We run the gait laboratory of a rehabilitation hospital, where stroke patients walk with their leg muscles driven through skin electrodes. The muscles tire and fall short, so we need a leg exoskeleton for the left leg, with a powered knee and a free ankle, that fits our stimulator, shoes and patients.

1. Knee torque 9.2 N m continuous and 27.5 N m peak, both ways, at up to 400 degrees a second.
2. With the power off, patients must be able to swing the knee themselves.
3. Knee travel from straight to 100 degrees bent; ankle free for 35 degrees up and 35 down. If the control fails at full speed, the knee must be stopped without a blow of metal on metal.
4. Knee-to-ankle lengths from 400 to 490 mm, in steps of 15 mm or less. Upper thighs up to 600 mm round.
5. The housing beside the knee at most 270 mm long, 125 mm front to back and 105 mm thick, for chairs with armrests. Everything worn, with battery, stimulator and shoes, at most 6.5 kg.
6. The foot part goes into our extra-wide size 44 shoes, 82 mm wide inside the heel.
7. Our stimulator (125 x 70 x 28 mm, 220 g, 18 to 36 V) rides at the waist on the same battery. One stop button must cut motor and stimulation.
8. Recorded: knee angle, force between device and thigh, motion of thigh and shank, load under both feet.
9. Indoor use. Fingers and clothing must be kept out of the moving parts.
10. Five a year, at about 12,000 euros each. A small machine shop with 3D printers makes them. It lays up no composites, and one fitter does all the assembly.

**Design reasoning**

## What 27.5 N m does to a leg

The torque reaches the leg as two pushes. The shin cuff's middle lies 153 mm below the knee axis: 27.5 / 0.153 = 180 N. The thigh plate's middle lies 180 mm above it: 27.5 / 0.18 = 153 N, or 199 N at its lowest setting, 138 mm. Both limbs lie well inboard of the drive, so each push also twists the structure. These are the working load cases. The fault case is a knee driven into its end stop at 400 degrees a second.

## Fitting the reduction beside the knee

I take a flat 90 mm brushless motor with 71 mN m per ampere and a driver for 5 A, 15 A peak. That gives 0.071 x 15 = 1.07 N m, so the knee needs about 26:1 before losses, in gears that can be driven backwards.

| Choice | Option | Result |
|---|---|---|
| Reduction | One planetary stage | A 12-tooth sun of module 0.8 needs a ring over 200 mm across; 125 is allowed |
| | Worm | The patient cannot drive it backwards |
| | **Two planetary stages** | 5.17 x 4.33 = 22.4, with rings of 70 and 90 mm |
| Motor place | On the knee axis | Gearbox and motor stack to 98 mm before end bearing and cover; and 22.4 x 1.07 = 24 N m |
| | **Above the knee, by chain** | 92 mm thick; 13:11 teeth raise the ratio to 26.5 |
| Foot shell | Carbon | Cannot be laid up here |
| | Printed plastic | About 100 MPa expected in the wall at 5 N m of inversion; too much for PETG |
| | **Milled aluminium** | Yields at 240 MPa; fatigue at the rivet holes of the 2.5 mm wall to be worked out |
| Covers, cuffs | Moulded | A 5,000 euro mould adds 1,000 euros to each of a year's five |
| | **Printed** | No tooling |

The 44-link chain would be taut at 101.6 mm between axes; I set 101.4 and fit no tensioner. Its peak pull is 1.07 / 0.0113 = 95 N.

## Gears, and the bearing that holds the leg

Each stage has four planets. In the second, each planet bearing carries 27.5 / 0.0208 / 8 = 165 N, or 215 N with uneven sharing, against 710 N static.

The cuff's 180 N acts 111 mm inboard of the output bearing and tilts it with 20 N m. A 50 x 61 x 5 crossed roller ring holds 3.2 kN x 0.0278 m = 89 N m, so one thin bearing is enough in use. In a fault it is not: a bumper pressed in by 6.3 mm pushes with 900 x 6.3 = 5.7 kN, nearly all of it borne here. A larger bearing, or end stops farther from the axis, must cure that; arm, upright, lower bar and load cell have to be worked out for the fault too.

The chain's pull on the input shaft is taken by two bearings in the gearbox case. On the motor side, two 8 mm dowels from the midplate locate the outer cover, which carries the motor's end bearing.

## Stopping a leg that will not stop

Two polyurethane bumpers meet the output arm at 5 and 110 degrees; metal follows 10 degrees later. At 900 N/mm on a 36 mm radius they give about 1,170 N m per radian, and absorb 0.5 x 1,170 x 0.175² = 17.9 J before metal. At full speed a 75 kg patient's shank and foot bring about 12 J, the shoe and the device's own parts below the knee 6 J, the rotor 5 J and the driving motor 27.5 x 0.175 = 4.8 J: 28 J in all, so metal is struck.

The early contact has a price too. Peak torque presses the bumper in by only 1.3 degrees, so the motor leaves the knee 3.7 degrees short of straight. In a fault the knee can be carried up to 5 degrees past straight. Hydraulic shock absorbers must replace both bumpers, yielding to a slow knee and braking a fast one, with the extension metal moved to straight. Stock ones for such energy are thicker than the 11.5 mm high stop bridge, so their stroke, their force and a deeper inner cover have to be worked out, for the heaviest patient, the longest shank and the new chain ratio, which bring more than 28 J.

A printed shutter turns with the arm, 4.2 mm inside the shell, and closes the slot. Beside the upright 25 mm stays free where the bumpers are met, so a finger is not trapped. A fault that drives the knee on to 120 degrees leaves 11.5 mm: the new end stops must hold it at 110, or the slot be longer.

## Limb lengths and the force on the thigh

The lower bar slides in the upright's channel on a 12.7 mm hole pitch, five holes either way. It is 19 x 6 mm stainless. At peak torque, edgewise bending at a hole is at most 27,500 / 352 = 78 MPa; with twist I estimate 145 MPa of the 210 at which it yields, to be tested.

A load cell is the only rigid link between housing and thigh plate, so it sees the whole push. The thigh axis lies 124 mm inboard of it: 199 N x 0.124 = 25 N m of twist. I choose a 100 kg single-point cell made for a 350 mm platform, where off-centre load is normal duty. A bracket with a 7 x 5 hole grid sets the thigh plate up, down, forward and back.

## Into the shoe

A single pivot on the outer side keeps the inner ankle free. The stirrup steps outward by 12 mm, so the clevis clears an 80 mm wide ankle by 4.75 mm. Shell and stirrup together are 79 mm wide. Flat lands on the stirrup's head end the travel at 45 degrees each way, beyond the 35 in use, so body weight stays off them.

## Materials and processes

| Pieces | Material | Process, and what it asks |
|---|---|---|
| Midplate, stop bridge, cuff plate, foot shell | 6061-T6 | Milled; pockets with round corners |
| Gearbox case | 6061-T6 | Turned, then scalloped by milling |
| Cuff sleeves, shaft cap | 6061-T6 | Turned |
| Two circuit boards | FR4 | Etched, parts placed |
| Output arm, upright, load cell blocks, tee bracket | 7075-T6 | Milled |
| Second carrier, rotor hub | 7075-T6 | Turned, milled |
| Clamp ring | 7075-T6 | Laser-cut, drilled |
| Suns, planets | 16MnCr5 | Hobbed, hardened, ground; bores run through |
| Ring gears | 42CrMo4 | Turned, wire-cut; teeth run through |
| Shafts, end journal, first carrier | 42CrMo4 | Turned, milled |
| Sprockets | C45 | Turned, milled |
| Lower bar, stirrup | Stainless 304 | Laser-cut, bent |
| Ankle clevis | Stainless 304 | Milled |
| Ankle bush | Phosphor bronze | Turned |
| Inner and outer cover, waist box, sensor holder | ABS | Printed; the outer cover's bearing seat is bored afterwards |
| Shell, shutter, thigh plate, shin cuff | PETG | Printed; the cuffs' screws clamp metal sleeves |
| Pads, liners; straps | Foam; fabric | Cut; cut and sewn |

Motor, driver, chain, bearings, load cell, sensors and battery are bought; stimulator and shoes are the laboratory's. Whether the shop can hob, harden, grind, wire-cut and laser-cut, or must send this out, has to be asked.

## Power, stop and leads

Seven lithium cells give 25.2 V, 29.4 V full. If the battery is cut off while the knee is forced, a brake chopper holds the rail below 35 V, inside the stimulator's range. The latching stop has three contacts: battery, driver enable and stimulator feed.

One 12 mm sleeve runs from waist to thigh plate, tied at both ends. The shank lead winds round the knee's potentiometer like a clock spring, so bending does not pull it. The right foot reports by radio.

## One fitter, one order

Planets go on their carriers first. The output bearing is clamped in the midplate, then carriers, input shaft and gearbox case go on from the outside, and arm with upright from the leg side. Motor, sprockets and chain follow, then stop bridge, sensors and load cell. Dowels and spigots place most of the loaded joints, so the fitter aligns little.

For the chain, only the outer cover comes off. The inner cover passes over the load cell's stem once the thigh plate and the tee bracket are unscrewed.

## Check against the brief

| Need | Verdict |
|---|---|
| 27.5 N m peak, 9.2 continuous | Missed on paper: 28.2 and 9.4 before losses, about 25.7 and 8.6 at 3% loss in each of three stages; heat at 5 A in the closed housing to be tested |
| 400 degrees a second | To be tested; 1,764 rpm at the motor takes 13 V of back-voltage out of 25 |
| Free swing, power off | To be tested; no brake or self-locking gear |
| Knee straight to 100 degrees | Bending met, 110. Straightening missed: contact at 5 degrees, and fully straight would take 102 N m |
| Ankle 35 each way | Met, 45 |
| Soft stop in a fault | Missed on paper: 28 J against 17.9; to be tested, as bumper stiffness is an estimate |
| Length 400 to 490 mm | Met, 381.5 to 508.5 in steps of 12.7 |
| Thigh 600 mm | Met; the upper strap closes at about 700 over the plate |
| Housing | Met as drawn, 243 with the cable grommet x 113 x 92 mm; flexible leads loop above it; the shock absorbers' deeper cover must keep within 105 |
| 6.5 kg | To be weighed; 5.9 kg by estimate, without the shock absorbers, cloth guards and harness |
| Shoe | Met, 79 in 82 mm |
| Stimulator and stop | Stop met, one switch opens both feeds; supply met at 34.6 V of 36, and at the low end if the pack cuts off above 18 / 7 = 2.6 V a cell |
| Recording | Met for knee angle, force and motion; foot load to be tested, as film sensors give it only roughly |
| Fingers and clothing | Fingers met at the knee in use, by the shutter and covers, but missed in a fault; at the ankle not shown until the clevis is covered; clothing missed at the shutter's 4.2 mm gap and the open ankle clevis, which both let cloth in: a brush lip, which bends round the upright's screw heads, must close the gap and a stretch sleeve the clevis, both to be tested; the brush may slow the free swing |
| 12,000 euros | Not costed; printing, the bought motor and the milled foot shell serve it; all pieces must be priced before release |

The gearbox sprocket must have 16 teeth on a 46-link chain, with the motor, the thigh sensor and the midplate pocket beside it about 1.5 mm farther from the knee: that lifts 25.7 to 31.7 N m and 8.6 to 10.6, enough for up to 7% loss a stage. Full speed then takes 2,170 rpm and 16 V, and the rotor's inertia weighs half as much again on the free swing; the torque test must confirm the loss and set the peak currents for 27.5 N m. At 3% loss a stage these are 13 A when the motor drives the knee, but only 10.9 A when it brakes it, as the loss then adds to the torque.

Other trade-offs are mine too. After a stop the knee is free, and the patient can fall. An overhead harness must go with the device, and a switch in its hook must keep the drive from starting without it. A worn chain adds play; trials must set when it is changed. At the longest setting the bar's two screws stand only one pitch apart, and their grip there is still to be calculated. A full-speed fault may load the planet bearings past their static rating, so they are inspected afterwards, and the new end stops must keep the load below it.

Open points, none of them yet in the model that follows:

- Holding up its release: end stops, fall protection, guards against cloth.
- To settle before the midplate is milled: the chain's new ratio, the output bearing's size, and where the new end stops are fastened.

design.py (build123d, millimetres) builds the pieces and their assembly, and ends with product, the parts list, where each made piece names the folder of its shop programs. Its other words: bodies: what moves as one, the first standing still; joins: how the copies of a body hold; joints: a tree, each at 0 in the pose drawn; holds_by: the pair that keeps a setting, or hand, or load; lifted: off the floor for this move; stops: copies that meet at the end of a range; couples: gears, screws, belts and cables; cables: drawn only; order: each copy with the way it comes from, and how far; show: about six seconds of the product at work; stands: false if it is held, hung or bolted down; mounted: what a wall, door or bench holds; yearly: how many are made in a year; spec: the ratings, loads, sizes and flows of such a product; drives: what moves each axis; tools: tool points with their payload. Part 1 of 4:

FILE: design.py
"""Hybrid knee-ankle exoskeleton for the left leg: a powered knee, a free ankle and a control box at the waist."""
from math import acos, atan, atan2, cos, degrees, hypot, pi, radians, sin, tan

from build123d import *


THIGH_LEAN, KNEE_BEND, ANKLE_BEND = 17, 5, 0
KNEE_HEIGHT = 545
KNEE_RANGE = 110
ANKLE_UP, ANKLE_DOWN = 45, 45  # stairs and chairs ask 35, so the wearer's weight never comes on the stops

# Shop sizes
PITCH = {2.5: 0.45, 3: 0.5, 4: 0.7, 5: 0.8, 6: 1}
CLEAR = {2.5: 2.9, 3: 3.4, 4: 4.5, 5: 5.5, 6: 6.6}
CBORE = {3: 6.2, 4: 8}
CSINK = {3: 6.8, 4: 9.1, 5: 11.3}  # ISO 10642
LEAD_IN = 0.3
PLAY, SPIGOT_PLAY, PRESS, GLUE_PLAY = 0.04, 0.08, 0.02, 0.025
PRINT_GAP = 0.3
DRILL_POINT = 118

# Housing. On the leg, x runs up the limb from the knee axis, y forward, and z outward from the housing's leg-side face
BODY_L, BODY_W, BODY_T = 241, 113, 92
BODY_R = BODY_W / 2
BODY_TOP = BODY_L - BODY_R
BODY_CORNER, COVER_EDGE = 9, 6
INNER_H, OUTER_H = 12, 16
SHELL_H = BODY_T - INNER_H - OUTER_H
SHELL_WALL, LIP_WALL, LIP_H = 2, 1.6, 2.5
INNER_FLOOR, OUTER_FLOOR, FLOOR_FILLET, COVER_RIB = 1.6, 2, 2, 3
MOTOR_X = 101.4  # 0.2 short of taut for 44 links of ANSI 25 chain
OUTER_SPOTS = [(MOTOR_X + dx, y) for dx in (-28, 28) for y in (-44, 44)]
INNER_SPOTS = [(x, y) for x in (62, 170) for y in (-48, 48)]
POST_D, OUTER_SINK, POST_FOOT = 10, 6.5, 8
SWEEP_HALF, SWEEP_H, SWEEP_DROP = 39, 15.5, 2  # leaves 25 for a finger beside the upright at both stops; the shutter closes the slot
COVER_DOWELS = [(MOTOR_X + 41 * way, 30 * way) for way in (-1, 1)]  # they hold the end bearing on the motor's axis and take the chain's pull
COVER_DOWEL, Z_COVER_DOWEL, DOWEL_BOSS_D, DOWEL_SOCKET = (8, 50), 34.5, 16, 11
GROMMET_AT, GROMMET_D, GROMMET_BORE, HARNESS_SLOT = (-30, 23), 16, 12, 13

# Midplate
Z_PLATE, PLATE_T, PLATE_FLOOR, PLATE_GAP = 34, 7.5, 2.5, 1.4
Z_FLOOR = Z_PLATE + PLATE_FLOOR
KNEE_BOSS_D, CARRIER_ROOM_D = 75, 58
RELIEF_D, RELIEF_H = 68, 1.5
STATOR_SEAT_D, MOTOR_BOSS_D, MOTOR_BOSS_H, MOTOR_THROAT_D = 65, 38, 15, 29
WINDOW_AT, WINDOW_L, WINDOW_W, WINDOW_R = (166.5, -30), 11, 16, 4.5
# Pockets, by the centres of their corners; they leave a rail on each side of the motor, and ribs from these to the top bracket and the knee
PLATE_POCKETS = [[(37, 45), (60, 20), (66, 20), (73, 31), (52, 45)], [(58, 8), (58, -18), (61, -18), (61, 8)], [(37, -45), (52, -45), (47, -34)],
                 [(143, -6), (147, -6), (147, 15), (143, 15)], [(140, -45), (153, -45), (153, -30)], [(156, 30), (173, 30), (173, 38), (160, 45), (152, 45)]]
STANDOFF_D, STANDOFF_H = 7, 5

# Bearings as (bore, outside, width)
OUTPUT_BEARING = (50, 61, 5)  # crossed roller ring, 3.2 kN static: 89 N m of tilt, where peak torque brings 20
CARRIER_BEARING = (10, 19, 5)  # 6800
PILOT_BEARING = (5, 10, 4)  # MR105
INPUT_BEARING = (8, 14, 4)  # MR148
LOWER_BEARING = (10, 15, 4)  # 6700; with the MR148 it holds the input shaft against the chain
MOTOR_BEARING = (20, 32, 7)  # 6804
END_BEARING = (5, 16, 5)  # 625
FIRST_BEARING, FIRST_FLANGE = (5, 9, 3), (10.2, 0.6)  # MF95
SECOND_BEARING, SECOND_FLANGE = (8, 16, 5), (18, 1.1)  # F688A, 710 N static, where peak torque brings 215 with uneven sharing
SEAT_GRIP = 0.012  # N6; a steel seat closes a small bearing's usual clearance, so those in the planets and the first carrier have the wide one, MC5
INPUT_SEAT_D, LOWER_SEAT_D, MOTOR_SEAT_D = (size[1] - SEAT_GRIP for size in (INPUT_BEARING, LOWER_BEARING, MOTOR_BEARING))
END_SEAT_D = END_BEARING[1] + PLAY
NIP = 0.2  # a clamped ring stands so far proud of its seat; its width may be 0.12 under size
SLIDE, PILOT_FLOAT, END_FLOAT = 0.01, 0.3, 0.5  # the carrier, pilot, lower and end bearings slide on g6 journals

# Two planetary stages, 5.17:1 and 4.33:1
PRESSURE_ANGLE, BACKLASH, PLANETS = 20, 0.05, 4
FIRST_M, FIRST_SUN, FIRST_PLANET, FIRST_RING, FIRST_W, FIRST_RING_D = 0.5, 24, 38, 100, 5, 70
SECOND_M, SECOND_SUN, SECOND_PLANET, SECOND_RING, SECOND_W, SECOND_RING_D = 0.8, 24, 28, 80, 8, 90
FIRST_RATIO, SECOND_RATIO = 1 + FIRST_RING / FIRST_SUN, 1 + SECOND_RING / SECOND_SUN
FIRST_ORBIT = FIRST_M * (FIRST_SUN + FIRST_PLANET) / 2
SECOND_ORBIT = SECOND_M * (SECOND_SUN + SECOND_PLANET) / 2
Z_SECOND, Z_FIRST = Z_FLOOR, 54.5
FIRST_BOLT_R, SECOND_BOLT_R, CASE_BOLT_R, RING_SINK = 30.5, 40.5, 42, 3.2
FIRST_HOLE_R, FIRST_HOLE_D, SECOND_HOLE_R, SECOND_HOLE_D, RING_HOLE_STEP = 30.2, 5.5, 39.2, 7.5, 15  # lightening holes between the rings' screws
PIN_LAND_H, FIRST_LAND_D, SECOND_LAND_D, PLANET_FLOAT = 0.5, 6.8, 10.4, 0.1
FIRST_PIN, SECOND_PIN = (4, 4, 7.5, 1.5), (6, 6, 12, 2)  # thread, its length, head, its height
FIRST_GRIP, SECOND_GRIP = 8, 14  # the pins' shoulders; what the planet leaves of them is piloted in the carrier
FIRST_STACK, SECOND_STACK = FIRST_W + 2 * FIRST_FLANGE[1], SECOND_W + 2 * SECOND_FLANGE[1]
FIRST_PILOT, SECOND_PILOT = FIRST_GRIP - FIRST_STACK - PLANET_FLOAT, SECOND_GRIP - SECOND_STACK - PLANET_FLOAT
FIRST_SUN_BORE, FIRST_SUN_W, FIRST_HUB_D, FIRST_HUB_H = 6, 6, 11, 1.5
SECOND_SUN_W, SECOND_HUB_D, SECOND_HUB_H = 9, 15, 1.5
KEY_DEPTH = {2: (1.2, 1), 3: (1.8, 1.4)}  # DIN 6885: in the shaft, in the hub
SUN_KEY, CARRIER_KEY, SPROCKET_KEY, MOTOR_KEY = (2, 6), (3, 8), (2, 8), (2, 18)

# Gearbox case
CASE_D, CASE_NECK_D, CASE_BOSS_D, CASE_TOWER_D, CASE_ROOM_D, CASE_LIP_D = 100, 78, 52, 20, 53, 12.4
CASE_SKIRT, CASE_ROOM, CASE_H, CASE_BOSS_H, CASE_TOWER_H, CASE_LIP_H, CASE_LIFT = 13, 26, 28, 28.5, 38.5, 1, 0.1
CASE_TAP = 7
SCALLOPS, SCALLOP_D, CASE_WALL = 8, 36, 2.5  # the cone is milled away between the screws
CASE_SEAT = Z_FIRST + FIRST_W - Z_FLOOR
Z_LOWER_BEARING, Z_INPUT_BEARING = Z_FLOOR + CASE_ROOM, Z_FLOOR + CASE_TOWER_H - CASE_LIP_H - INPUT_BEARING[2]

# Carriers and input shaft
Z_OUTPUT = 24.5
KNEE_BOSS_H = Z_PLATE - Z_OUTPUT - NIP
CLAMP_T, CLAMP_D, CLAMP_BORE, CLAMP_BOLT_R, BOSS_TAP = 3, 77, 55, 34, 6.5
Z_CLAMP = Z_OUTPUT - CLAMP_T
SECOND_CARRIER_D, KNOCK_OUT_D, BEARING_RELIEF = 53.5, 16.5, 0.7
SECOND_CARRIER_H = Z_SECOND - SECOND_FLANGE[1] - Z_OUTPUT
Z_CARRIER_BEARING = 29.5
FIRST_CARRIER_D, FIRST_CARRIER_T, FIRST_COLLAR_D, PILOT_RELIEF_D = 42, FIRST_PILOT + FIRST_PIN[1], 16, 8.5
FIRST_CARRIER_H = Z_FIRST - FIRST_FLANGE[1] - Z_CARRIER_BEARING
CARRIER_HOLE_R, CARRIER_HOLE_D = 14, 10
FIRST_STUB, SUN_GRIP = CARRIER_BEARING[2] + SECOND_HUB_H + SECOND_SUN_W, 0.01
Z_INPUT = Z_CARRIER_BEARING + FIRST_CARRIER_H - PIN_LAND_H - PILOT_BEARING[2]
Z_FIRST_SUN = Z_FIRST - (FIRST_SUN_W - FIRST_W) / 2
INPUT_COLLAR_D, SHAFT_D = LOWER_BEARING[0] - SLIDE, 8
SHAFT_TAP = 10

# Chain, ANSI 25
CHAIN_P, CHAIN_BUSH, CHAIN_INSIDE, CHAIN_PLATE, CHAIN_DEPTH = 6.35, 3.3, 3.2, 0.75, 5.8
MOTOR_TEETH, GEARBOX_TEETH, TOOTH_W, SEAT_R = 11, 13, 2.8, 1.7
MOTOR_HUB_D, GEARBOX_HUB_D, GEARBOX_HUB_H, NOSE_D, NOSE_H = 14, 18, 4.5, 11, 1.5
Z_CHAIN_TOP, SHAFT_SHORT = 80, 0.3
Z_SPROCKET_TOP = Z_CHAIN_TOP + GEARBOX_HUB_H

# Motor
STATOR_FOOT_H, STATOR_BOLT_R, STATOR_D, STATOR_H, STATOR_STACK, STATOR_NECK_D, STATOR_SLOTS = 7, 27, 79.6, 25.5, 14.5, 44, 24
HALL_D, HALL_T, HALL_LIFT, HALL_TAB_ANGLE, HALL_TAB = 88, 1.6, 7.5, -28, (56, 18)
ROTOR_D, ROTOR_H, ROTOR_T, ROTOR_BORE, ROTOR_BOLT_R, ROTOR_POLES, ROTOR_YOKE, AIR_GAP = 90, 18, 3, 44, 26, 22, 2, 0.5
Z_ROTOR = 48
Z_MOTOR_BEARING = Z_PLATE + MOTOR_BOSS_H - MOTOR_BEARING[2]
MOTOR_COLLAR_D, MOTOR_COLLAR_H, CAP_D, CAP_T = 24, 6.5, 23.5, 4
Z_HUB = Z_MOTOR_BEARING + MOTOR_BEARING[2] + MOTOR_COLLAR_H
HUB_D, HUB_FLANGE_D, HUB_FLANGE_T = 20, 61, 3
HUB_H = Z_ROTOR + ROTOR_H + HUB_FLANGE_T - Z_HUB
JOURNAL_D, JOURNAL_AF, JOURNAL_H, JOURNAL_SPIGOT, JOURNAL_STUD, THREAD_RELIEF = 12, 10, 4, 2.5, 10, (3, 1.5)
END_BOSS_D, END_RELIEF_D = 26, 13

# Output arm, stop bridge and potentiometer
Z_ARM, ARM_T, ARM_HUB_D, ARM_BOLT_R, ARM_SINK = 14, 7, SECOND_CARRIER_D, 20, 4.2
ARM_POCKET_D, ARM_FLOOR = 28, 3.5
ARM_R, ARM_HALF, ARM_END, ARM_FILLET = 50.3, 30, 57, 2.6  # the sides of its sector meet the bumpers
HEAD_INSIDE_R, HEAD_BOLT_R, HEAD_MIDDLE_R, HEAD_BOLT_ANGLE = 39.5, 45, 48, 24  # the upright's head on that sector
ARM_DOWEL, HEAD_DOWEL, BRIDGE_DOWEL, BRIDGE_DOWEL_IN = (4, 12), (5, 10), (4, 16), 6
POT_SHAFT_D, POT_FLAT, POT_SHAFT_L = 5, 2, 11
BRIDGE_T, BRIDGE_GAP, BRIDGE_BORE, BRIDGE_R, BRIDGE_HUB_D, BRIDGE_HOLE = 3.5, 0.5, 55.5, 47.3, 40, 6
Z_BRIDGE = Z_ARM - BRIDGE_GAP - BRIDGE_T
BRIDGE_H = Z_CLAMP - Z_BRIDGE
BRIDGE_WAIST, BRIDGE_WAIST_HALF = 8, 34
# The controller slows the knee before each end. Should it fail to, a bumper (900 N a mm) stops rotor, shank and foot from full speed
# before the bridge's metal is met, even if the motor drives on at its peak
BUMPER_L, BUMPER_T, BUMPER_CORNER, BUMPER_R, BUMPER_GIVE = 13, 20, 2, 36, 10
BUMPER_EARLY = 5  # the extension bumper is met so far short of a straight knee, and peak torque presses it in by 1.3 degrees
BUMPER_SEAT, BUMPER_BULGE = 5, 1.2  # its tail is glued in, and the rest has room to swell
POT_D, POT_T, POT_ROTOR_D, POT_EAR_T, POT_EAR_W, POT_EAR_R, POT_TURN = 24, 7, 10, 1.5, 7, 15.5, 50
SHANK_LEAD_D, LEAD_CLIP_AT, LEAD_CLIP_TURN, LEAD_CLIP_REACH, LEAD_CLIP_W, LEAD_CLIP_T = 2.5, (42, -3), -30, 6, 7, 1

# Shutter: it turns with the arm, 4.2 inside the shell, and keeps fingers and cloth from the stops
Z_SHUTTER, SHUTTER_H, SHUTTER_WALL, SHUTTER_FOOT_R, SHUTTER_NOTCH = 10, 18, 2, 29, ARM_HALF + 1
SHUTTER_FOOT, SHUTTER_FOOT_HALF, LEAD_GROOVE_Y = Z_ARM - Z_SHUTTER, ARM_HALF - 2, -6

# Load cell between housing and thigh plate: the single-point pattern, M6 at 106 x 15
CELL_L, CELL_T, CELL_W, CELL_SPAN, CELL_PITCH = 130, 22, 25.4, 106, 15
CELL_WINDOW_D, CELL_WINDOW_PITCH, CELL_SLOT = 15, 20, 8
CELL_X, CELL_FACE, Z_CELL = 114, 19, 17.5
CELL_LIP, CELL_PLAY = 2, 0.1  # each end lies in a groove of its block, and each block is dowelled: the live end strays 0.5, and has 2 of room
BLOCK_DOWEL, BLOCK_DOWEL_IN, BRACKET_DOWELS, STEM_DOWELS = (4, 10), 5, [(-8, 0), (8, 0)], [(-12, -8), (-12, 8)]
CELL_FIXED, CELL_FREE = ([(CELL_X + way * CELL_SPAN / 2, Z_CELL + k * CELL_PITCH / 2) for k in (-1, 1)] for way in (1, -1))
BRACKET_L, BRACKET_W, BRACKET_H, BRACKET_BOLT_PITCH, BRACKET_TAP = 25, 28, 31, 16, 10
BRACKET_AT = (CELL_X + CELL_SPAN / 2, CELL_FACE + CELL_LIP - BRACKET_W / 2)
GRID_DX, GRID_DY, GRID_ROWS, GRID_COLUMNS, GRID_X = 13.97, 16.64, 7, 5, 138
TEE_L, TEE_W, TEE_T, TEE_R, TEE_TIP, Z_TEE = 96, 80, 6, 6, 50, -10
STEM_L, STEM_W, STEM_H, STEM_TAP, STEM_GAP, BLOCK_CORNER = 35, 26, 36.5, 11.5, 2, 2
STEM_HEAD_L, STEM_FOOT_H = 17, 18
STEM_AT, Z_STEM = (70, CELL_FACE + CELL_LIP - STEM_W / 2), Z_TEE + TEE_T
STEM_BOLTS = [(dx, dy) for dx in (-0.5, 12.5) for dy in (-6, 6)]

# Thigh plate: a segment of a cylinder about the thigh
THIGH_X, THIGH_L, THIGH_W, THIGH_R, THIGH_T, THIGH_CORNER, THIGH_EDGE = 70, 220, 84, 82, 5, 8, 66
THIGH_Y, THIGH_Z = GRID_DY, -106
SPINE_W, SPINE_TOP, BLOCK_W, BLOCK_FROM, BLOCK_TO = 44, 86, 40, 0, 127
BLOCK_TOP = Z_TEE - THIGH_Z
UPPER_STRAP_X, LOOP_L, LOOP_W, LOOP_TOP, LOOP_WINDOW = 187, 42, 68, 91, 34
LOWER_STRAP_X, LOWER_STRAP_R, LUG_L, LUG_W, LUG_TOP = 61, 74, 43, 76, 83
THIGH_ROWS = (-4, -2, 1, 3)  # none lies under a strap, and at every height two or three meet the grid
THIGH_HOLES = [(GRID_X + k * GRID_DX - THIGH_X, 0) for k in THIGH_ROWS]
LIMITER_D, LIMITER_BORE, LIMITER_GRIP, LIMITER_FLANGE = 10, 5.3, 7, (20, 1.5)  # the cuffs' screws clamp these sleeves, and no plastic
PAD_T, PAD_MARGIN, PAD_HOLE, THIGH_PAD_ANGLE, PAD_WINDOW = 5, 3, 10, 58, 18

# Straps of 25 mm webbing
STRAP_W, STRAP_T, TUNNEL_W, TUNNEL_H = 25, 1.5, 26, 2.2
UPPER_TAIL, LOWER_TAIL, SHIN_TAIL, SEWN_TAIL = 220, 170, 70, 38  # the upper strap closes on a thigh of 700
EYE_ANGLE, EYE_R, SEAM_GAP = 25, 3, 0.1
BUCKLE_SPAN, BUCKLE_W, BUCKLE_T, BUCKLE_BAR, BUCKLE_H = 48, 44, 5, 3.2, 10
UPPER_BUCKLE_AT, LOWER_BUCKLE_AT, SHIN_BUCKLE_AT = 80, 102, 134

# Upright, cuff plate and shin cuff
CHANNEL_TOP, UPRIGHT_END, UPRIGHT_W, UPRIGHT_T, FLUTE_W, FLUTE_H = -53.5, -216, 28, 12, 10.5, 1
HOLE_PITCH, LOWEST_HOLE, UPRIGHT_HOLES, BAR_HOLES, PLATE_HOLES = 12.7, -204, 12, 7, 8
BAR_W, BAR_T = 19, 6  # 145 MPa at peak torque
CHANNEL_PLAY, TONGUE_PLAY, CLAMP_ROOM = 0.5, 0.2, 1  # the bar slides when cut 0.2 too wide, and is clamped when rolled 0.5 too thin
BAR_SCREWS, CUFF_SCREWS = (0, 4), (2, 6)  # the bar moves five holes either way, 127 in all
CUFF_PLATE_TOP, CUFF_PLATE_END, Z_CUFF_PLATE = -101, -210, 2
CUFF_PLATE_T = Z_ARM - CLAMP_ROOM - Z_CUFF_PLATE
FLANK_SLOT_L, FLANK_SLOT_W, FLANK_SLOT_DEPTH = 26, 5.5, 2
FLANK_CLIPS, FLANK_TAP = [LOWEST_HOLE + k * HOLE_PITCH for k in (7.5, 0.5)], 8  # they hold the shank lead on the plate's rear flank
CUFF_HOLES = [(LOWEST_HOLE + k * HOLE_PITCH, 0) for k in CUFF_SCREWS]
CUFF_X = sum(x for x, _ in CUFF_HOLES) / 2
CUFF_H, CUFF_R, CUFF_T, CUFF_Y, CUFF_Z, CUFF_FROM, CUFF_TO = 108, 66, 8, -8, -84, -38, 110
CUFF_TOP = Z_CUFF_PLATE - CUFF_Z
# The block and the bridge over the strap, as (half width, height over the cuff's axis)
CUFF_BLOCK, CUFF_BRIDGE, CUFF_BRIDGE_H = [(14, CUFF_TOP), (24, 66), (24, 50)], [(19, CUFF_TOP), (34, 66), (34, 46)], 48
CUFF_CORNER, CUFF_EDGE = 6, 1

# Lower bar and ankle
SHANK_L, ANKLE_Z = 445, -37
BAR_TOP, BAR_KNEE, BAR_CRANK, BAR_STEEP, BAR_EASY, BAR_BEND_R = -121, -293, 60, 32, 20, 10
CLEVIS_W, CLEVIS_T, CLEVIS_TOP, CLEVIS_NOSE, CLEVIS_CORNER, CLEVIS_SCREWS = 32, 11, 42, 13, 5, (24, 35)
SLOT_W, SLOT_FLOOR = 3.5, 11
PIVOT_D, PIVOT_GRIP, PIVOT_THREAD, PIVOT_HEAD = 6, 6, 5, (10, 1.5)
CLEVIS_OUT = PIVOT_GRIP - SLOT_W / 2
CLEVIS_IN = CLEVIS_OUT - CLEVIS_T
BUSH_D, BUSH_L, BUSH_GRIP, BUSH_PLAY = 9, 3.3, 0.04, 0.07  # pressing takes up half of the play
STIRRUP_T, STIRRUP_W, STIRRUP_HEAD_R, LAND_FROM, LAND_TO, LAND_R = 3, 26, 9.5, 4.5, 10, 2
STIRRUP_L, STIRRUP_CORNER = 70, 4
JOGGLE, JOGGLE_FROM, JOGGLE_ANGLE, JOGGLE_R = 12, 16, 45, 4  # sets the clevis 4.75 off an ankle 80 wide

# Foot: x forward from the ankle, z up from the underside of the shell
ANKLE_H, FOOT_W, FOOT_WALL, FOOT_FLOOR, HEEL_X, SHELL_END = 75, 76, 2.5, 3, -17, 118  # 68 wide inside its liner, and 79 over the stirrup
HEEL_CUP_H, HEEL_CUP_TOP, HEEL_CUP_END = 30, 18, 114  # ahead of the cup the walls spread with the foot, and taper on past the strap's groove
RIVET_D, RIVET_HOLE, RIVET_HEAD, RIVET_SINK_D = 4, 4.1, (8, 0.7), 7
STIRRUP_RIVETS = [(-6.5, 12.5), (6.5, 12.5), (0, 23)]
HEEL_LINER_T, HEEL_LINER_H, HEEL_LINER_END, Z_HEEL_LINER = 1.5, 23, 15, 8.2
BALL_X, BALL_R, TOE_X, TOE_R = 165, 48, 198, 36
LINER_INSET, INSOLE_INSET = FOOT_WALL + 0.5, 5  # a size 44 insole is 66 wide at the heel
INSOLE_T, LINER_T, SENSOR_T = 1.5, 3, 0.6
TAIL_ANGLE, TAIL_R, TAIL_W, TAIL_H, TAIL_PLUG = 135, 33.5, 10, 64, (4, 10)  # the insole's flat tail rises behind the ankle bone to its plug
FOOT_STRAP_X, FOOT_STRAP_R, FOOT_STRAP_RISE, FOOT_STRAP_CORNER, FOOT_STRAP_LAP = 66, 42, 32, 1.5, 80  # its ends lap by 80 degrees

# Shoe: level outlines as (height, heel, toe, half width at the heel, at the ball)
SOLE_ROWS = [(-20, -54, 234, 43, 54), (-10, -64, 252, 48, 61), (0, -66, 257, 48, 62), (3, -66, 257, 48, 62)]
UPPER_ROWS = [(-6, -61, 253, 44, 58), (12, -62, 252, 44, 58), (26, -62, 242, 44, 57), (38, -61, 208, 44, 55), (52, -59, 156, 44, 51), (70, -56, 116, 40, 46), (98, -52, 70, 37, 34)]
SHOE_WALL, SHOE_SHIFT, SHOE_STRAP_T, SHOE_PANEL_T = 3, 0.8, 4.5, 1.5  # an extra-wide last, 82 inside the heel
SHOE_FLARE_FROM, SHOE_FLARE = 60, 0.06  # the forefoot curves inward
COLLAR_LINE = [(-70, 70), (-38, 58), (-2, 41), (28, 56), (45, 84), (75, 96)]
# Seen from the side: the strap, the leather quarters over the stretch vamp, the heel counter, and the sole's arch
SHOE_STRAP_LINE = [(34, 16), (66, 16), (110, 98), (74, 98)]
QUARTER_LINE, TONGUE_W = [(-70, -4), (62, -4), (74, 26), (112, 30), (116, 60), (60, 104), (-70, 104)], 44
COUNTER_LINE, COUNTER_T = [(-72, -4), (4, -4), (-6, 26), (-40, 48), (-72, 50)], 2.5
SOLE_ARCH = [(22, -21), (62, -12), (112, -21)]
OTHER_SHOE_AT, OTHER_SHOE_TURN = (-176, 335), -114

# Inertial sensors and the sensor board
IMU_L, IMU_W, PCB_T, IMU_HOLES = 26, 28.5, 1.6, [(0, -11.8), (0, 11.8)]
HOLDER_L, HOLDER_W, HOLDER_H, HOLDER_WALL, HOLDER_POST, HOLDER_NOTCH = 32, 33, 10, 2, 4, 7
THIGH_IMU_AT, IMU_SOCKET = (135, -1.5), (5, 8, 4)
IMU_SOCKET_X = (IMU_L - IMU_SOCKET[0]) / 2
IMU_POCKET, IMU_PLAY, IMU_NOTCH = 6.5, 0.5, (3, 4.5)  # the shank's sensor lies in the shin cuff under the cuff plate, where nothing closes on it
BRANCH_X, BRANCH_L, BRANCH_D, BRANCH_LEAD_D = -120, 12, 4.5, 1.6
INSERT_L, INSERT_WALL, INSERT_HOLE = 4, 0.5, 6
NODE_L, NODE_W, NODE_AT, NODE_HOLES = 64, 32, (108, -35), [(-26, 0), (26, 0)]

# Waist box and belt
BOX_AT, BOX_TILT = (-181, -15, 995), 26
BOX_L, BOX_W, BOX_H, BOX_WALL, BOX_CORNER = 112, 102, 38, 3, 4
WING_END, WING_DROP, WING_HOLES, WING_HOLE_D = 118, 26, [(72, 34), (72, -16)], 5
BELT_SLOT, BELT_Y, BELT_W, BELT_T, BELT_DROOP = (92, 110), 20, 45, 2, 15
BELT_SIDE, BELT_HIP, BELT_BACK, BELT_CORNER, BELT_LAP = 160, 55, 215, 70, 70
CARD_SLOT, USB_SLOT = (28, 29, 28, 7), (30, 30, 16, 9)  # as (along the wall, height, length, width)
MAIN_L, MAIN_W, MAIN_LIFT, MAIN_HOLES = 104, 94, 18, [(x, y) for x in (-47, 47) for y in (-42, 42)]
DRIVER_W, DRIVER_L, DRIVER_H, DRIVER_AT, HEADER_PITCH = 31.75, 43.2, 12.7, (-2.4, -9), 2.54
DRIVER_SPAN = 15 * HEADER_PITCH
BATTERY, STIMULATOR, STOP_CASE, BACK_UNIT_X, CLIP_T = (74, 135, 30), (70, 125, 28), (50, 62, 36), 42, 6

# Cable relief: the sleeve is tied to a peg at each end, and the battery lead is gripped in the box's wall
SLEEVE_D, BATTERY_LEAD_D, PEG_D, PEG_L, PEG_BAR, TIE_SPAN, TIE_W, TIE_T = 12, 5.5, 4.5, 5.5, 11, 9, 3.6, 1
THIGH_PEG_X, THIGH_PEG_ANGLE, THIGH_PEG_LEAN, BOX_PEG_X = 152, 29.8, 60, 2
CORD_GRIP_AT, CORD_GRIP_D = (-33, 31), 9
SERVICE_LEAD_D, STIMULATOR_LEAD_D = 4, 3
LEAD_SPAN = (SERVICE_LEAD_D + STIMULATOR_LEAD_D) / 2

BASE = (Align.CENTER, Align.CENTER, Align.MIN)


def polar(r, angle):
    return r * cos(radians(angle)), r * sin(radians(angle))


def ring_of(r, count, start=0):
    return [polar(r, start + 360 * k / count) for k in range(count)]


FIRST_BOLTS, SECOND_BOLTS, CASE_BOLTS = ring_of(FIRST_BOLT_R, 4), ring_of(SECOND_BOLT_R, 4), ring_of(CASE_BOLT_R, 4, 45)
FIRST_PINS, SECOND_PINS = ring_of(FIRST_ORBIT, PLANETS), ring_of(SECOND_ORBIT, PLANETS)
FIRST_HOLES, SECOND_HOLES = ([polar(r, a) for a in range(0, 360, RING_HOLE_STEP) if a % screws] for r, screws in ((FIRST_HOLE_R, 90), (SECOND_HOLE_R, 45)))
CARRIER_HOLES = ring_of(CARRIER_HOLE_R, PLANETS, 180 / PLANETS)
SCALLOP_SPOTS, SCALLOP_FLOOR = ring_of((FIRST_RING_D + SCALLOP_D) / 2 + CASE_WALL, SCALLOPS, 180 / SCALLOPS), SECOND_W + CASE_WALL
CLAMP_BOLTS, ROTOR_BOLTS, STATOR_BOLTS = ring_of(CLAMP_BOLT_R, 6, 25), ring_of(ROTOR_BOLT_R, 4, 45), ring_of(STATOR_BOLT_R, 3, 60)
ARM_BOLTS, ARM_DOWELS = ring_of(ARM_BOLT_R, 4, 35), ring_of(ARM_BOLT_R, 2, 58)
HEAD_BOLTS = [polar(HEAD_BOLT_R, 180 - HEAD_BOLT_ANGLE), (-HEAD_MIDDLE_R, 0), polar(HEAD_BOLT_R, 180 + HEAD_BOLT_ANGLE)]
HEAD_DOWELS, SHUTTER_BOLTS = ([polar(r, 180 + way * a) for way in (-1, 1)] for r, a in ((HEAD_BOLT_R, HEAD_BOLT_ANGLE / 2), (35, 21)))
EXTENSION_STOP, FLEXION_STOP = 180 - ARM_HALF + BUMPER_EARLY, KNEE_RANGE + ARM_HALF - 180
BRIDGE_MIDDLE, STOP_FACES = (EXTENSION_STOP + FLEXION_STOP) / 2, [(EXTENSION_STOP, -1), (FLEXION_STOP, 1)]
BRIDGE_BOLTS, BRIDGE_DOWELS = ([polar(CLAMP_BOLT_R, BRIDGE_MIDDLE + a) for a in angles] for angles in ((-45, 0, 45), (-57, 57)))
BUMPERS = [Rot(0, 0, angle) * Pos(BUMPER_R, way * BUMPER_T / 2) for angle, way in STOP_FACES]
POT_EARS = ring_of(POT_EAR_R, 2)
BRACKET_BOLTS = [(dx * BRACKET_BOLT_PITCH / 2, dy * BRACKET_BOLT_PITCH / 2) for dx in (-1, 1) for dy in (-1, 1)]
NODE_SPOTS = [(NODE_AT[0] + x, NODE_AT[1] + y) for x, y in NODE_HOLES]
GRID = [((i - (GRID_ROWS - 1) / 2) * GRID_DX, (j - (GRID_COLUMNS - 1) / 2) * GRID_DY) for i in range(GRID_ROWS) for j in range(GRID_COLUMNS)]


def shifted(spots, dx, dy=0):
    return [(x + dx, y + dy) for x, y in spots]


def turned(spots, angle):
    c, s = polar(1, angle)
    return [(x * c - y * s, x * s + y * c) for x, y in spots]


def hole_row(count):
    return [(k * HOLE_PITCH, 0) for k in range(count)]


# ---------------------------------------------------------------- features

def corners(profile):
    """The (r, z) corners of a turned profile; a third number chamfers that corner."""
    points = []
    for k, (r, z, *edge) in enumerate(profile):
        for r2, z2, *_ in (profile[k - 1], profile[(k + 1) % len(profile)]) if edge else ():
            share = edge[0] / hypot(r2 - r, z2 - z)
            points.append((r + (r2 - r) * share, z + (z2 - z) * share))
        if not edge:
            points.append((r, z))
    return points


def half_section(profile):
    with BuildSketch(Plane.XZ) as section:
        with BuildLine():
            Polyline(*corners(profile), close=True)
        make_face()
    return section.sketch


def tube_profile(bore, outside, height, edge=LEAD_IN):
    return [(bore / 2, 0, edge), (outside / 2, 0, edge), (outside / 2, height, edge), (bore / 2, height, edge)]


def rounds(spots, d, z0, z1, plane=Plane.XY, mode=Mode.ADD):
    with Locations(plane.offset(z0)), Locations(*spots):
        Cylinder(d / 2, z1 - z0, align=BASE, mode=mode)


def holes(spots, d, z0, z1, plane=Plane.XY):
    rounds(spots, d, z0, z1, plane, Mode.SUBTRACT)


def lead_ins(spots, d, z, way=1, size=LEAD_IN, plane=Plane.XY):
    """Chamfers or countersinks the mouths of holes in a face that looks up (way 1) or down."""
    with Locations(plane.offset(z - size * (way > 0))), Locations(*spots):
        Cone(d / 2 + size * (way < 0), d / 2 + size * (way > 0), size, align=BASE, mode=Mode.SUBTRACT)


def countersunk(spots, d, z0, z1):
    """Clearance holes from z0 to z1, countersunk at z1."""
    holes(spots, CLEAR[d], min(z0, z1), max(z0, z1))
    lead_ins(spots, CLEAR[d], z1, 1 if z1 > z0 else -1, (CSINK[d] - CLEAR[d]) / 2)


def drill_depth(d, depth):
    return depth + 3 * PITCH[d]


def blind_taps(spots, d, depth, z, way=1):
    """Blind tapped holes in the face at z that looks up (way 1) or down."""
    core, deep = d - PITCH[d], drill_depth(d, depth)
    point = core / 2 / tan(radians(DRILL_POINT / 2))
    steps = [(0, 0), (d / 2, 0), (d / 2, depth), (core / 2, depth), (core / 2, deep), (0, deep + point)]
    cutter = Solid.revolve(half_section([(r, z - way * h) for r, h in steps]).face(), 360, Axis.Z)
    with Locations(*spots):
        add(cutter, mode=Mode.SUBTRACT)


def keyseat(shaft_d, key, z):
    """DIN 6885 seat on the +x side of a shaft, centred at z."""
    with BuildSketch(Plane.YZ.offset(shaft_d / 2 - KEY_DEPTH[key[0]][0])) as seat:
        with Locations((0, z)):
            SlotOverall(key[1], key[0], rotation=90)
    extrude(seat.sketch, amount=key[0], mode=Mode.SUBTRACT)


def keyway(bore, key, height):
    Box(bore / 2 + KEY_DEPTH[key[0]][1], key[0], height, align=(Align.MIN, Align.CENTER, Align.MIN), mode=Mode.SUBTRACT)


def hexagon_socket(across, depth, top):
    with BuildSketch(Plane.XY.offset(top)) as socket:
        RegularPolygon(across / 2, 6, major_radius=False)
    extrude(socket.sketch, amount=-depth, mode=Mode.SUBTRACT)


def round_hull(circles, plane=Plane.XY):
    """The outline drawn tight round circles (x, y, r), listed anticlockwise."""
    normals = [degrees(atan2(b[1] - a[1], b[0] - a[0]) - acos((a[2] - b[2]) / hypot(b[0] - a[0], b[1] - a[1])))
               for a, b in zip(circles, circles[1:] + circles[:1])]
    with BuildSketch(plane) as hull:
        with BuildLine():
            for k, (x, y, r) in enumerate(circles):
                x2, y2, r2 = circles[(k + 1) % len(circles)]
                CenterArc((x, y), r, normals[k - 1], (normals[k] - normals[k - 1]) % 360)
                Line(*shifted([polar(r, normals[k])], x, y), *shifted([polar(r2, normals[k])], x2, y2))
        make_face()
    return hull.sketch


def sector(r_in, r_out, start, end, plane=Plane.XY):
    with BuildSketch(plane) as piece:
        with BuildLine():
            inner, outer = (CenterArc((0, 0), r, start, end - start) for r in (r_in, r_out))
            Line(inner @ 0, outer @ 0)
            Line(inner @ 1, outer @ 1)
        make_face()
    return piece.sketch


def tooth_flank(module, teeth, internal):
    """(radius, half angle) along one involute flank, root to tip; of the tooth space, for an internal gear."""
    pitch = module * teeth / 2
    base = pitch * cos(radians(PRESSURE_ANGLE))
    root, tip = (pitch - module, pitch + 1.25 * module) if internal else (pitch - 1.25 * module, pitch + module)
    involute = lambda r: tan(acos(base / r)) - acos(base / r)
    half = (pi * module / 2 + (BACKLASH if internal else -BACKLASH)) / 2 / pitch + involute(pitch)
    start = max(root, base)
    flank = [(r, degrees(half - involute(r))) for r in (start + (tip - start) * share for share in (0, 0.2, 0.55, 1))]
    return root, flank


def gear_outline(module, teeth, z=0, internal=False):
    """A tooth lies on +x; for an internal gear the outline is what is cut away."""
    root, flank = tooth_flank(module, teeth, internal)
    step, (foot, wide), (tip, narrow) = 360 / teeth, flank[0], flank[-1]
    edges = []
    for k in range(teeth):
        middle = (k + internal / 2) * step
        for side in (-1, 1):
            edges.append(Edge.make_spline([Vector(polar(r, middle + side * a)) for r, a in flank]))
            if foot > root:
                edges.append(Edge.make_line(polar(root, middle + side * wide), polar(foot, middle + side * wide)))
        edges.append(Edge.make_three_point_arc(*(polar(tip, middle + a) for a in (-narrow, 0, narrow))))
        edges.append(Edge.make_three_point_arc(*(polar(root, middle + a) for a in (wide, step / 2, step - wide))))
    with BuildSketch(Plane.XY.offset(z)) as outline:
        add(Face(Wire(edges)))
    return outline.sketch


def body_outline(inset, z=0):
    """The housing seen from the side: a half circle about the knee and a square hip end."""
    r, top = BODY_R - inset, BODY_TOP - inset
    with BuildSketch(Plane.XY.offset(z)) as outline:
        with BuildLine():
            FilletPolyline((0, -r), (top, -r), (top, r), (0, r), radius=BODY_CORNER - inset)
            ThreePointArc((0, r), (-r, 0), (0, -r))
        make_face()
    return outline.sketch


def swept_sector(half, z):
    """All that a bar of this half width passes over as the knee bends."""
    with BuildSketch(Plane.XY.offset(z)) as swept:
        Polygon((0, half), (-BODY_W, half), (-BODY_W, -BODY_W), *turned([(-BODY_W, -half), (0, -half)], KNEE_RANGE), align=None)
    return swept.sketch


# ---------------------------------------------------------------- housing

def cover_room(floor, depth):
    """The hollow of a cover, with a fillet round its floor."""
    with BuildPart() as room:
        extrude(body_outline(SHELL_WALL + PRINT_GAP + LIP_WALL, floor), amount=depth)
        fillet(room.edges().group_by(Axis.Z)[0 if depth > 0 else -1], FLOOR_FILLET)
    return room.part


def make_inner_cover():
    with BuildPart() as cover:
        extrude(body_outline(0), amount=INNER_H)
        fillet(cover.edges().group_by(Axis.Z)[0], COVER_EDGE)
        extrude(body_outline(SHELL_WALL + PRINT_GAP, INNER_H), amount=LIP_H)
        add(cover_room(INNER_FLOOR, INNER_H + LIP_H), mode=Mode.SUBTRACT)
        extrude(swept_sector(SWEEP_HALF, INNER_H - SWEEP_DROP), amount=LIP_H + SWEEP_DROP, mode=Mode.SUBTRACT)
        rounds(INNER_SPOTS, POST_D, INNER_FLOOR, Z_PLATE)
        holes(INNER_SPOTS, CLEAR[3], 0, Z_PLATE)
        holes(INNER_SPOTS, CBORE[3], 0, Z_PLATE - POST_FOOT)
        with BuildSketch():
            with Locations(STEM_AT):
                RectangleRounded(STEM_L + 2 * STEM_GAP, STEM_W + 2 * STEM_GAP, BLOCK_CORNER + STEM_GAP)
        extrude(amount=INNER_FLOOR, mode=Mode.SUBTRACT)
    return cover.part


def make_shell():
    post_foot = Z_PLATE + PLATE_T - INNER_H
    with BuildPart() as shell:
        extrude(body_outline(0), amount=SHELL_H)
        extrude(body_outline(SHELL_WALL), amount=SHELL_H, mode=Mode.SUBTRACT)
        with BuildSketch(Plane.XY.offset(post_foot)):
            for x, y in OUTER_SPOTS:
                with Locations((x, y)):
                    Circle(POST_D / 2)
                    Rectangle(POST_D / 2, BODY_R - SHELL_WALL / 2 - abs(y), align=(Align.CENTER, Align.MIN if y > 0 else Align.MAX))
        extrude(amount=SHELL_H - post_foot)
        holes(OUTER_SPOTS, CLEAR[3], post_foot, SHELL_H)
        extrude(swept_sector(SWEEP_HALF, 0), amount=SWEEP_H, mode=Mode.SUBTRACT)
        holes([(GROMMET_AT[0], GROMMET_AT[1] - INNER_H)], GROMMET_D, BODY_TOP - SHELL_WALL, BODY_TOP, Plane.YZ)
        with Locations((BODY_TOP, GROMMET_AT[0])):  # lets the shell lift off the harness
            Box(2 * SHELL_WALL, HARNESS_SLOT, GROMMET_AT[1] - INNER_H, align=BASE, mode=Mode.SUBTRACT)
    return shell.part


Z_END_BEARING = Z_CHAIN_TOP + JOURNAL_H
END_MOUTH = Z_END_BEARING - BODY_T + OUTER_H
END_SEAT = END_MOUTH + END_BEARING[2]


def make_outer_cover():
    ceiling, motor = OUTER_H - OUTER_FLOOR, [(MOTOR_X, 0)]
    with BuildPart() as cover:
        extrude(body_outline(0), amount=OUTER_H)
        fillet(cover.edges().group_by(Axis.Z)[-1], COVER_EDGE)
        extrude(body_outline(SHELL_WALL + PRINT_GAP), amount=-LIP_H)
        add(cover_room(ceiling, -OUTER_H - LIP_H), mode=Mode.SUBTRACT)
        with Locations(*[(x, y, -LIP_H) for x, y in OUTER_SPOTS]):
            Box(POST_D, 3 * POST_D, LIP_H, align=BASE, mode=Mode.SUBTRACT)
        rounds(OUTER_SPOTS, POST_D, 0, ceiling)
        holes(OUTER_SPOTS, CLEAR[3], 0, OUTER_H)
        holes(OUTER_SPOTS, CBORE[3], OUTER_H - OUTER_SINK, OUTER_H)
        with BuildSketch(Plane.XY.offset(END_MOUTH)):  # a rib from the end bearing to both dowels
            SlotCenterPoint(motor[0], COVER_DOWELS[0], COVER_RIB)
        extrude(amount=ceiling - END_MOUTH)
        rounds(motor, END_BOSS_D, END_MOUTH, ceiling)
        holes(motor, END_SEAT_D, END_MOUTH, END_SEAT)
        holes(motor, END_RELIEF_D, END_SEAT, END_SEAT + BEARING_RELIEF)
        lead_ins(motor, END_SEAT_D, END_MOUTH, -1)
        rounds(COVER_DOWELS, DOWEL_BOSS_D, 0, ceiling)
        holes(COVER_DOWELS, COVER_DOWEL[0] + PRESS, 0, DOWEL_SOCKET)
        lead_ins(COVER_DOWELS, COVER_DOWEL[0] + PRESS, 0, -1, 1)
    return cover.part


OUTPUT_SEAT = Z_OUTPUT + OUTPUT_BEARING[2] - Z_PLATE
MOTOR_SEAT = MOTOR_BOSS_H - MOTOR_BEARING[2]
PLATE_M3 = OUTER_SPOTS + INNER_SPOTS + NODE_SPOTS


def make_midplate():
    knee, motor, low = [(0, 0)], [(MOTOR_X, 0)], -KNEE_BOSS_H
    with BuildPart() as plate:
        extrude(body_outline(SHELL_WALL + PLATE_GAP), amount=PLATE_T)
        rounds(knee, KNEE_BOSS_D, low, 0)
        rounds(NODE_SPOTS, STANDOFF_D, -STANDOFF_H, 0)
        holes(knee, CASE_D, PLATE_FLOOR, PLATE_T)
        holes(knee, RELIEF_D, PLATE_FLOOR - RELIEF_H, PLATE_FLOOR)
        holes(knee, CARRIER_ROOM_D, low, PLATE_FLOOR)
        holes(knee, OUTPUT_BEARING[1], low, OUTPUT_SEAT)
        holes(motor, STATOR_SEAT_D, PLATE_FLOOR, PLATE_T)
        revolved = Solid.revolve(half_section([(0, PLATE_FLOOR), (MOTOR_BOSS_D / 2, PLATE_FLOOR), (MOTOR_BOSS_D / 2, MOTOR_BOSS_H, LEAD_IN), (0, MOTOR_BOSS_H)]).face(), 360, Axis.Z)
        with Locations(*motor):
            add(revolved)
        holes(motor, MOTOR_SEAT_D, MOTOR_SEAT, MOTOR_BOSS_H)
        holes(motor, MOTOR_THROAT_D, 0, MOTOR_SEAT)
        lead_ins(knee, CASE_D, PLATE_T)
        lead_ins(knee, OUTPUT_BEARING[1], low, -1)
        lead_ins(motor, MOTOR_SEAT_D, MOTOR_BOSS_H)
        with BuildSketch():
            with Locations(WINDOW_AT):
                RectangleRounded(WINDOW_L, WINDOW_W, WINDOW_R)
        extrude(amount=PLATE_T, mode=Mode.SUBTRACT)
        for pocket in PLATE_POCKETS:
            extrude(round_hull([(*spot, WINDOW_R) for spot in pocket], Plane.XY.offset(PLATE_FLOOR)), amount=PLATE_T, dir=(0, 0, 1), mode=Mode.SUBTRACT)
        holes(CASE_BOLTS + shifted(STATOR_BOLTS, MOTOR_X), CLEAR[3], 0, PLATE_T)
        holes(shifted(BRACKET_BOLTS, *BRACKET_AT), CLEAR[4], 0, PLATE_T)
        blind_taps(CLAMP_BOLTS + BRIDGE_BOLTS, 3, BOSS_TAP, low, -1)
        holes(BRIDGE_DOWELS, BRIDGE_DOWEL[0] - PRESS, low, low + BRIDGE_DOWEL_IN + 1.5)
        holes(COVER_DOWELS, COVER_DOWEL[0] - PRESS, 0, PLATE_T)
        holes(shifted(BRACKET_DOWELS, *BRACKET_AT), BLOCK_DOWEL[0] - PRESS, 0, PLATE_T)
        holes(PLATE_M3, 3, -STANDOFF_H, PLATE_T)
        holes(shifted(IMU_HOLES, *THIGH_IMU_AT), 2.5, 0, PLATE_T)
    return plate.part


# ---------------------------------------------------------------- gearbox

CASE_CONE, LOWER_SEAT, INPUT_SEAT = CASE_SKIRT + (CASE_D - CASE_NECK_D) / 2, CASE_ROOM + LOWER_BEARING[2], CASE_TOWER_H - CASE_LIP_H
CASE_PROFILE = [
    (SECOND_RING_D / 2, CASE_LIFT, LEAD_IN), ((CASE_D - SPIGOT_PLAY) / 2, CASE_LIFT, 0.5), ((CASE_D - SPIGOT_PLAY) / 2, CASE_SKIRT), (CASE_NECK_D / 2, CASE_CONE),
    (CASE_NECK_D / 2, CASE_H, 1), (CASE_BOSS_D / 2 + 2, CASE_H), (CASE_BOSS_D / 2, CASE_BOSS_H), (CASE_TOWER_D / 2, CASE_BOSS_H, 2), (CASE_TOWER_D / 2, CASE_TOWER_H, 0.5),
    (CASE_LIP_D / 2, CASE_TOWER_H), (CASE_LIP_D / 2, INPUT_SEAT), (INPUT_SEAT_D / 2, INPUT_SEAT), (INPUT_SEAT_D / 2, LOWER_SEAT, 0.15),
    (LOWER_SEAT_D / 2, LOWER_SEAT), (LOWER_SEAT_D / 2, CASE_ROOM, LEAD_IN),
    (CASE_ROOM_D / 2, CASE_ROOM, 2), (CASE_ROOM_D / 2, CASE_SEAT), (FIRST_RING_D / 2, CASE_SEAT), (FIRST_RING_D / 2, SECOND_W, 0.5), (SECOND_RING_D / 2, SECOND_W)]


def make_gearbox_case():
    with BuildPart() as case:
        revolve(half_section(CASE_PROFILE), Axis.Z)
        holes(SCALLOP_SPOTS, SCALLOP_D, SCALLOP_FLOOR, CASE_TOWER_H)
        blind_taps(SECOND_BOLTS + CASE_BOLTS, 3, CASE_TAP, SECOND_W, -1)
        holes(FIRST_BOLTS, 3, CASE_SEAT, CASE_H)
    return case.part


def ring_profile(module, teeth, outside, width):
    return [(module * (teeth / 2 - 1), 0), ((outside - SPIGOT_PLAY) / 2, 0, 0.5), ((outside - SPIGOT_PLAY) / 2, width, 1), (module * (teeth / 2 - 1), width)]


def make_first_ring():
    with BuildPart() as ring:
        revolve(half_section([(0, 0), *ring_profile(FIRST_M, FIRST_RING, FIRST_RING_D, FIRST_W)[1:3], (0, FIRST_W)]), Axis.Z)
        extrude(gear_outline(FIRST_M, FIRST_RING, internal=True), amount=FIRST_W, dir=(0, 0, 1), mode=Mode.SUBTRACT)
        holes(FIRST_BOLTS, CLEAR[3], 0, FIRST_W)
        holes(FIRST_HOLES, FIRST_HOLE_D, 0, FIRST_W)
    return ring.part

def make_second_ring():
    with BuildPart() as ring:
        revolve(half_section([(0, 0), *ring_profile(SECOND_M, SECOND_RING, SECOND_RING_D, SECOND_W)[1:3], (0, SECOND_W)]), Axis.Z)
        extrude(gear_outline(SECOND_M, SECOND_RING, internal=True), amount=SECOND_W, dir=(0, 0, 1), mode=Mode.SUBTRACT)
        holes(SECOND_BOLTS + CASE_BOLTS, CLEAR[3], 0, SECOND_W)
        holes(SECOND_BOLTS, CBORE[3], 0, RING_SINK)
        holes(SECOND_HOLES, SECOND_HOLE_D, 0, SECOND_W)
    return ring.part


def chamfered_bore(d, height):
    holes([(0, 0)], d, 0, height)
    lead_ins([(0, 0)], d, 0, -1)
    lead_ins([(0, 0)], d, height)


def make_first_planet():
    with BuildPart() as planet:
        extrude(gear_outline(FIRST_M, FIRST_PLANET), amount=FIRST_W, dir=(0, 0, 1))
        chamfered_bore(FIRST_BEARING[1] - SEAT_GRIP, FIRST_W)
    return planet.part


def make_second_planet():
    with BuildPart() as planet:
        extrude(gear_outline(SECOND_M, SECOND_PLANET), amount=SECOND_W, dir=(0, 0, 1))
        chamfered_bore(SECOND_BEARING[1] - SEAT_GRIP, SECOND_W)
    return planet.part


def make_first_sun():
    with BuildPart() as sun:
        extrude(gear_outline(FIRST_M, FIRST_SUN), amount=FIRST_SUN_W, dir=(0, 0, 1))
        rounds([(0, 0)], FIRST_HUB_D, FIRST_SUN_W, FIRST_SUN_W + FIRST_HUB_H)
        chamfered_bore(FIRST_SUN_BORE, FIRST_SUN_W + FIRST_HUB_H)
        keyway(FIRST_SUN_BORE, SUN_KEY, FIRST_SUN_W + FIRST_HUB_H)
    return sun.part


def make_second_sun():
    with BuildPart() as sun:
        extrude(gear_outline(SECOND_M, SECOND_SUN, SECOND_HUB_H), amount=SECOND_SUN_W, dir=(0, 0, 1))
        rounds([(0, 0)], SECOND_HUB_D, 0, SECOND_HUB_H)
        chamfered_bore(CARRIER_BEARING[0], SECOND_HUB_H + SECOND_SUN_W)
        keyway(CARRIER_BEARING[0], CARRIER_KEY, SECOND_HUB_H + SECOND_SUN_W)
    return sun.part


def first_carrier_profile(top):
    seat = FIRST_CARRIER_H - PIN_LAND_H - PILOT_BEARING[2]
    back, bore = FIRST_CARRIER_H - FIRST_CARRIER_T, PILOT_BEARING[1] - SEAT_GRIP
    journal, stub = CARRIER_BEARING[0] - SLIDE, CARRIER_BEARING[0] + SUN_GRIP
    return [(0, 0), (journal / 2, 0, 0.5), (journal / 2, CARRIER_BEARING[2]), (stub / 2, CARRIER_BEARING[2] + 1), (stub / 2, FIRST_STUB),
            (FIRST_COLLAR_D / 2, FIRST_STUB, LEAD_IN), (FIRST_COLLAR_D / 2, back),
            (FIRST_CARRIER_D / 2, back, LEAD_IN), (FIRST_CARRIER_D / 2, top), (bore / 2, top, LEAD_IN + top - FIRST_CARRIER_H + PIN_LAND_H),
            (bore / 2, seat), (PILOT_RELIEF_D / 2, seat), (PILOT_RELIEF_D / 2, seat - BEARING_RELIEF), (0, seat - BEARING_RELIEF)]


CARRIER_KEY_Z = FIRST_STUB - SECOND_SUN_W / 2 - 1


def make_first_carrier():
    face = FIRST_CARRIER_H - PIN_LAND_H
    with BuildPart() as carrier:
        revolve(half_section(first_carrier_profile(face)), Axis.Z)
        rounds(FIRST_PINS, FIRST_LAND_D, face, FIRST_CARRIER_H)
        holes(FIRST_PINS, FIRST_PIN[0], FIRST_CARRIER_H - FIRST_CARRIER_T, FIRST_CARRIER_H)
        holes(FIRST_PINS, FIRST_BEARING[0] + SLIDE, FIRST_CARRIER_H - FIRST_PILOT, FIRST_CARRIER_H)
        holes(CARRIER_HOLES, CARRIER_HOLE_D, FIRST_STUB, FIRST_CARRIER_H)
        keyseat(CARRIER_BEARING[0], CARRIER_KEY, CARRIER_KEY_Z)
    return carrier.part


def second_carrier_profile(top):
    seat, shoulder, bore = Z_CARRIER_BEARING - Z_OUTPUT, OUTPUT_BEARING[2], CARRIER_BEARING[1] - SEAT_GRIP
    return [(KNOCK_OUT_D / 2, NIP), (OUTPUT_BEARING[0] / 2, NIP, LEAD_IN), (OUTPUT_BEARING[0] / 2, shoulder), (SECOND_CARRIER_D / 2, shoulder, 0.15), (SECOND_CARRIER_D / 2, top),
            (bore / 2, top, LEAD_IN + top - SECOND_CARRIER_H + PIN_LAND_H), (bore / 2, seat), (KNOCK_OUT_D / 2, seat)]


def make_second_carrier():
    face = SECOND_CARRIER_H - PIN_LAND_H
    with BuildPart() as carrier:
        revolve(half_section(second_carrier_profile(face)), Axis.Z)
        rounds(SECOND_PINS, SECOND_LAND_D, face, SECOND_CARRIER_H)
        holes(SECOND_PINS, SECOND_PIN[0], 0, SECOND_CARRIER_H)
        holes(SECOND_PINS, SECOND_BEARING[0] + SLIDE, SECOND_CARRIER_H - SECOND_PILOT, SECOND_CARRIER_H)
        holes(ARM_BOLTS, 4, 0, face)
        holes(ARM_DOWELS, ARM_DOWEL[0] - PRESS, 0, face)
    return carrier.part


INPUT_SUN_END = Z_FIRST_SUN + FIRST_SUN_W + FIRST_HUB_H - Z_INPUT
INPUT_COLLAR_END = Z_INPUT_BEARING - Z_INPUT
INPUT_L = Z_SPROCKET_TOP - SHAFT_SHORT - Z_INPUT
SUN_KEY_Z, SPROCKET_KEY_Z = INPUT_SUN_END - SUN_KEY[1] / 2 - 1, INPUT_L - SPROCKET_KEY[1] / 2 - 1
PILOT_D, PILOT_L, SUN_SEAT_D = PILOT_BEARING[0] - SLIDE, PILOT_BEARING[2] + PILOT_FLOAT, FIRST_SUN_BORE - GLUE_PLAY
INPUT_PROFILE = [
    (0, 0), (PILOT_D / 2, 0, LEAD_IN), (PILOT_D / 2, PILOT_L), (SUN_SEAT_D / 2, PILOT_L, 0.2),
    (SUN_SEAT_D / 2, INPUT_SUN_END), (INPUT_COLLAR_D / 2, INPUT_SUN_END), (INPUT_COLLAR_D / 2, INPUT_COLLAR_END, LEAD_IN),
    (SHAFT_D / 2, INPUT_COLLAR_END), (SHAFT_D / 2, INPUT_L, LEAD_IN), (0, INPUT_L)]


def make_input_shaft():
    with BuildPart() as shaft:
        revolve(half_section(INPUT_PROFILE), Axis.Z)
        blind_taps([(0, 0)], 4, SHAFT_TAP, INPUT_L)
        keyseat(FIRST_SUN_BORE, SUN_KEY, SUN_KEY_Z)
        keyseat(SHAFT_D, SPROCKET_KEY, SPROCKET_KEY_Z)
    return shaft.part


CLAMP_DOWEL_HOLE = BRIDGE_DOWEL[0] + 0.2


def make_clamp_ring():
    """Clamps the output bearing's outer ring, and leaves a narrow gap round the arm's hub that keeps lint out and grease in."""
    with BuildPart() as ring:
        with BuildSketch():
            Circle(CLAMP_D / 2)
            Circle(CLAMP_BORE / 2, mode=Mode.SUBTRACT)
        extrude(amount=CLAMP_T)
        countersunk(CLAMP_BOLTS, 3, CLAMP_T, 0)
        holes(BRIDGE_BOLTS, CLEAR[3], 0, CLAMP_T)
        holes(BRIDGE_DOWELS, CLAMP_DOWEL_HOLE, 0, CLAMP_T)
    return ring.part


# ---------------------------------------------------------------- chain drive and motor

def pitch_radius(teeth):
    return CHAIN_P / 2 / sin(pi / teeth)


def tip_radius(teeth):
    return CHAIN_P * (0.6 + 1 / tan(pi / teeth)) / 2
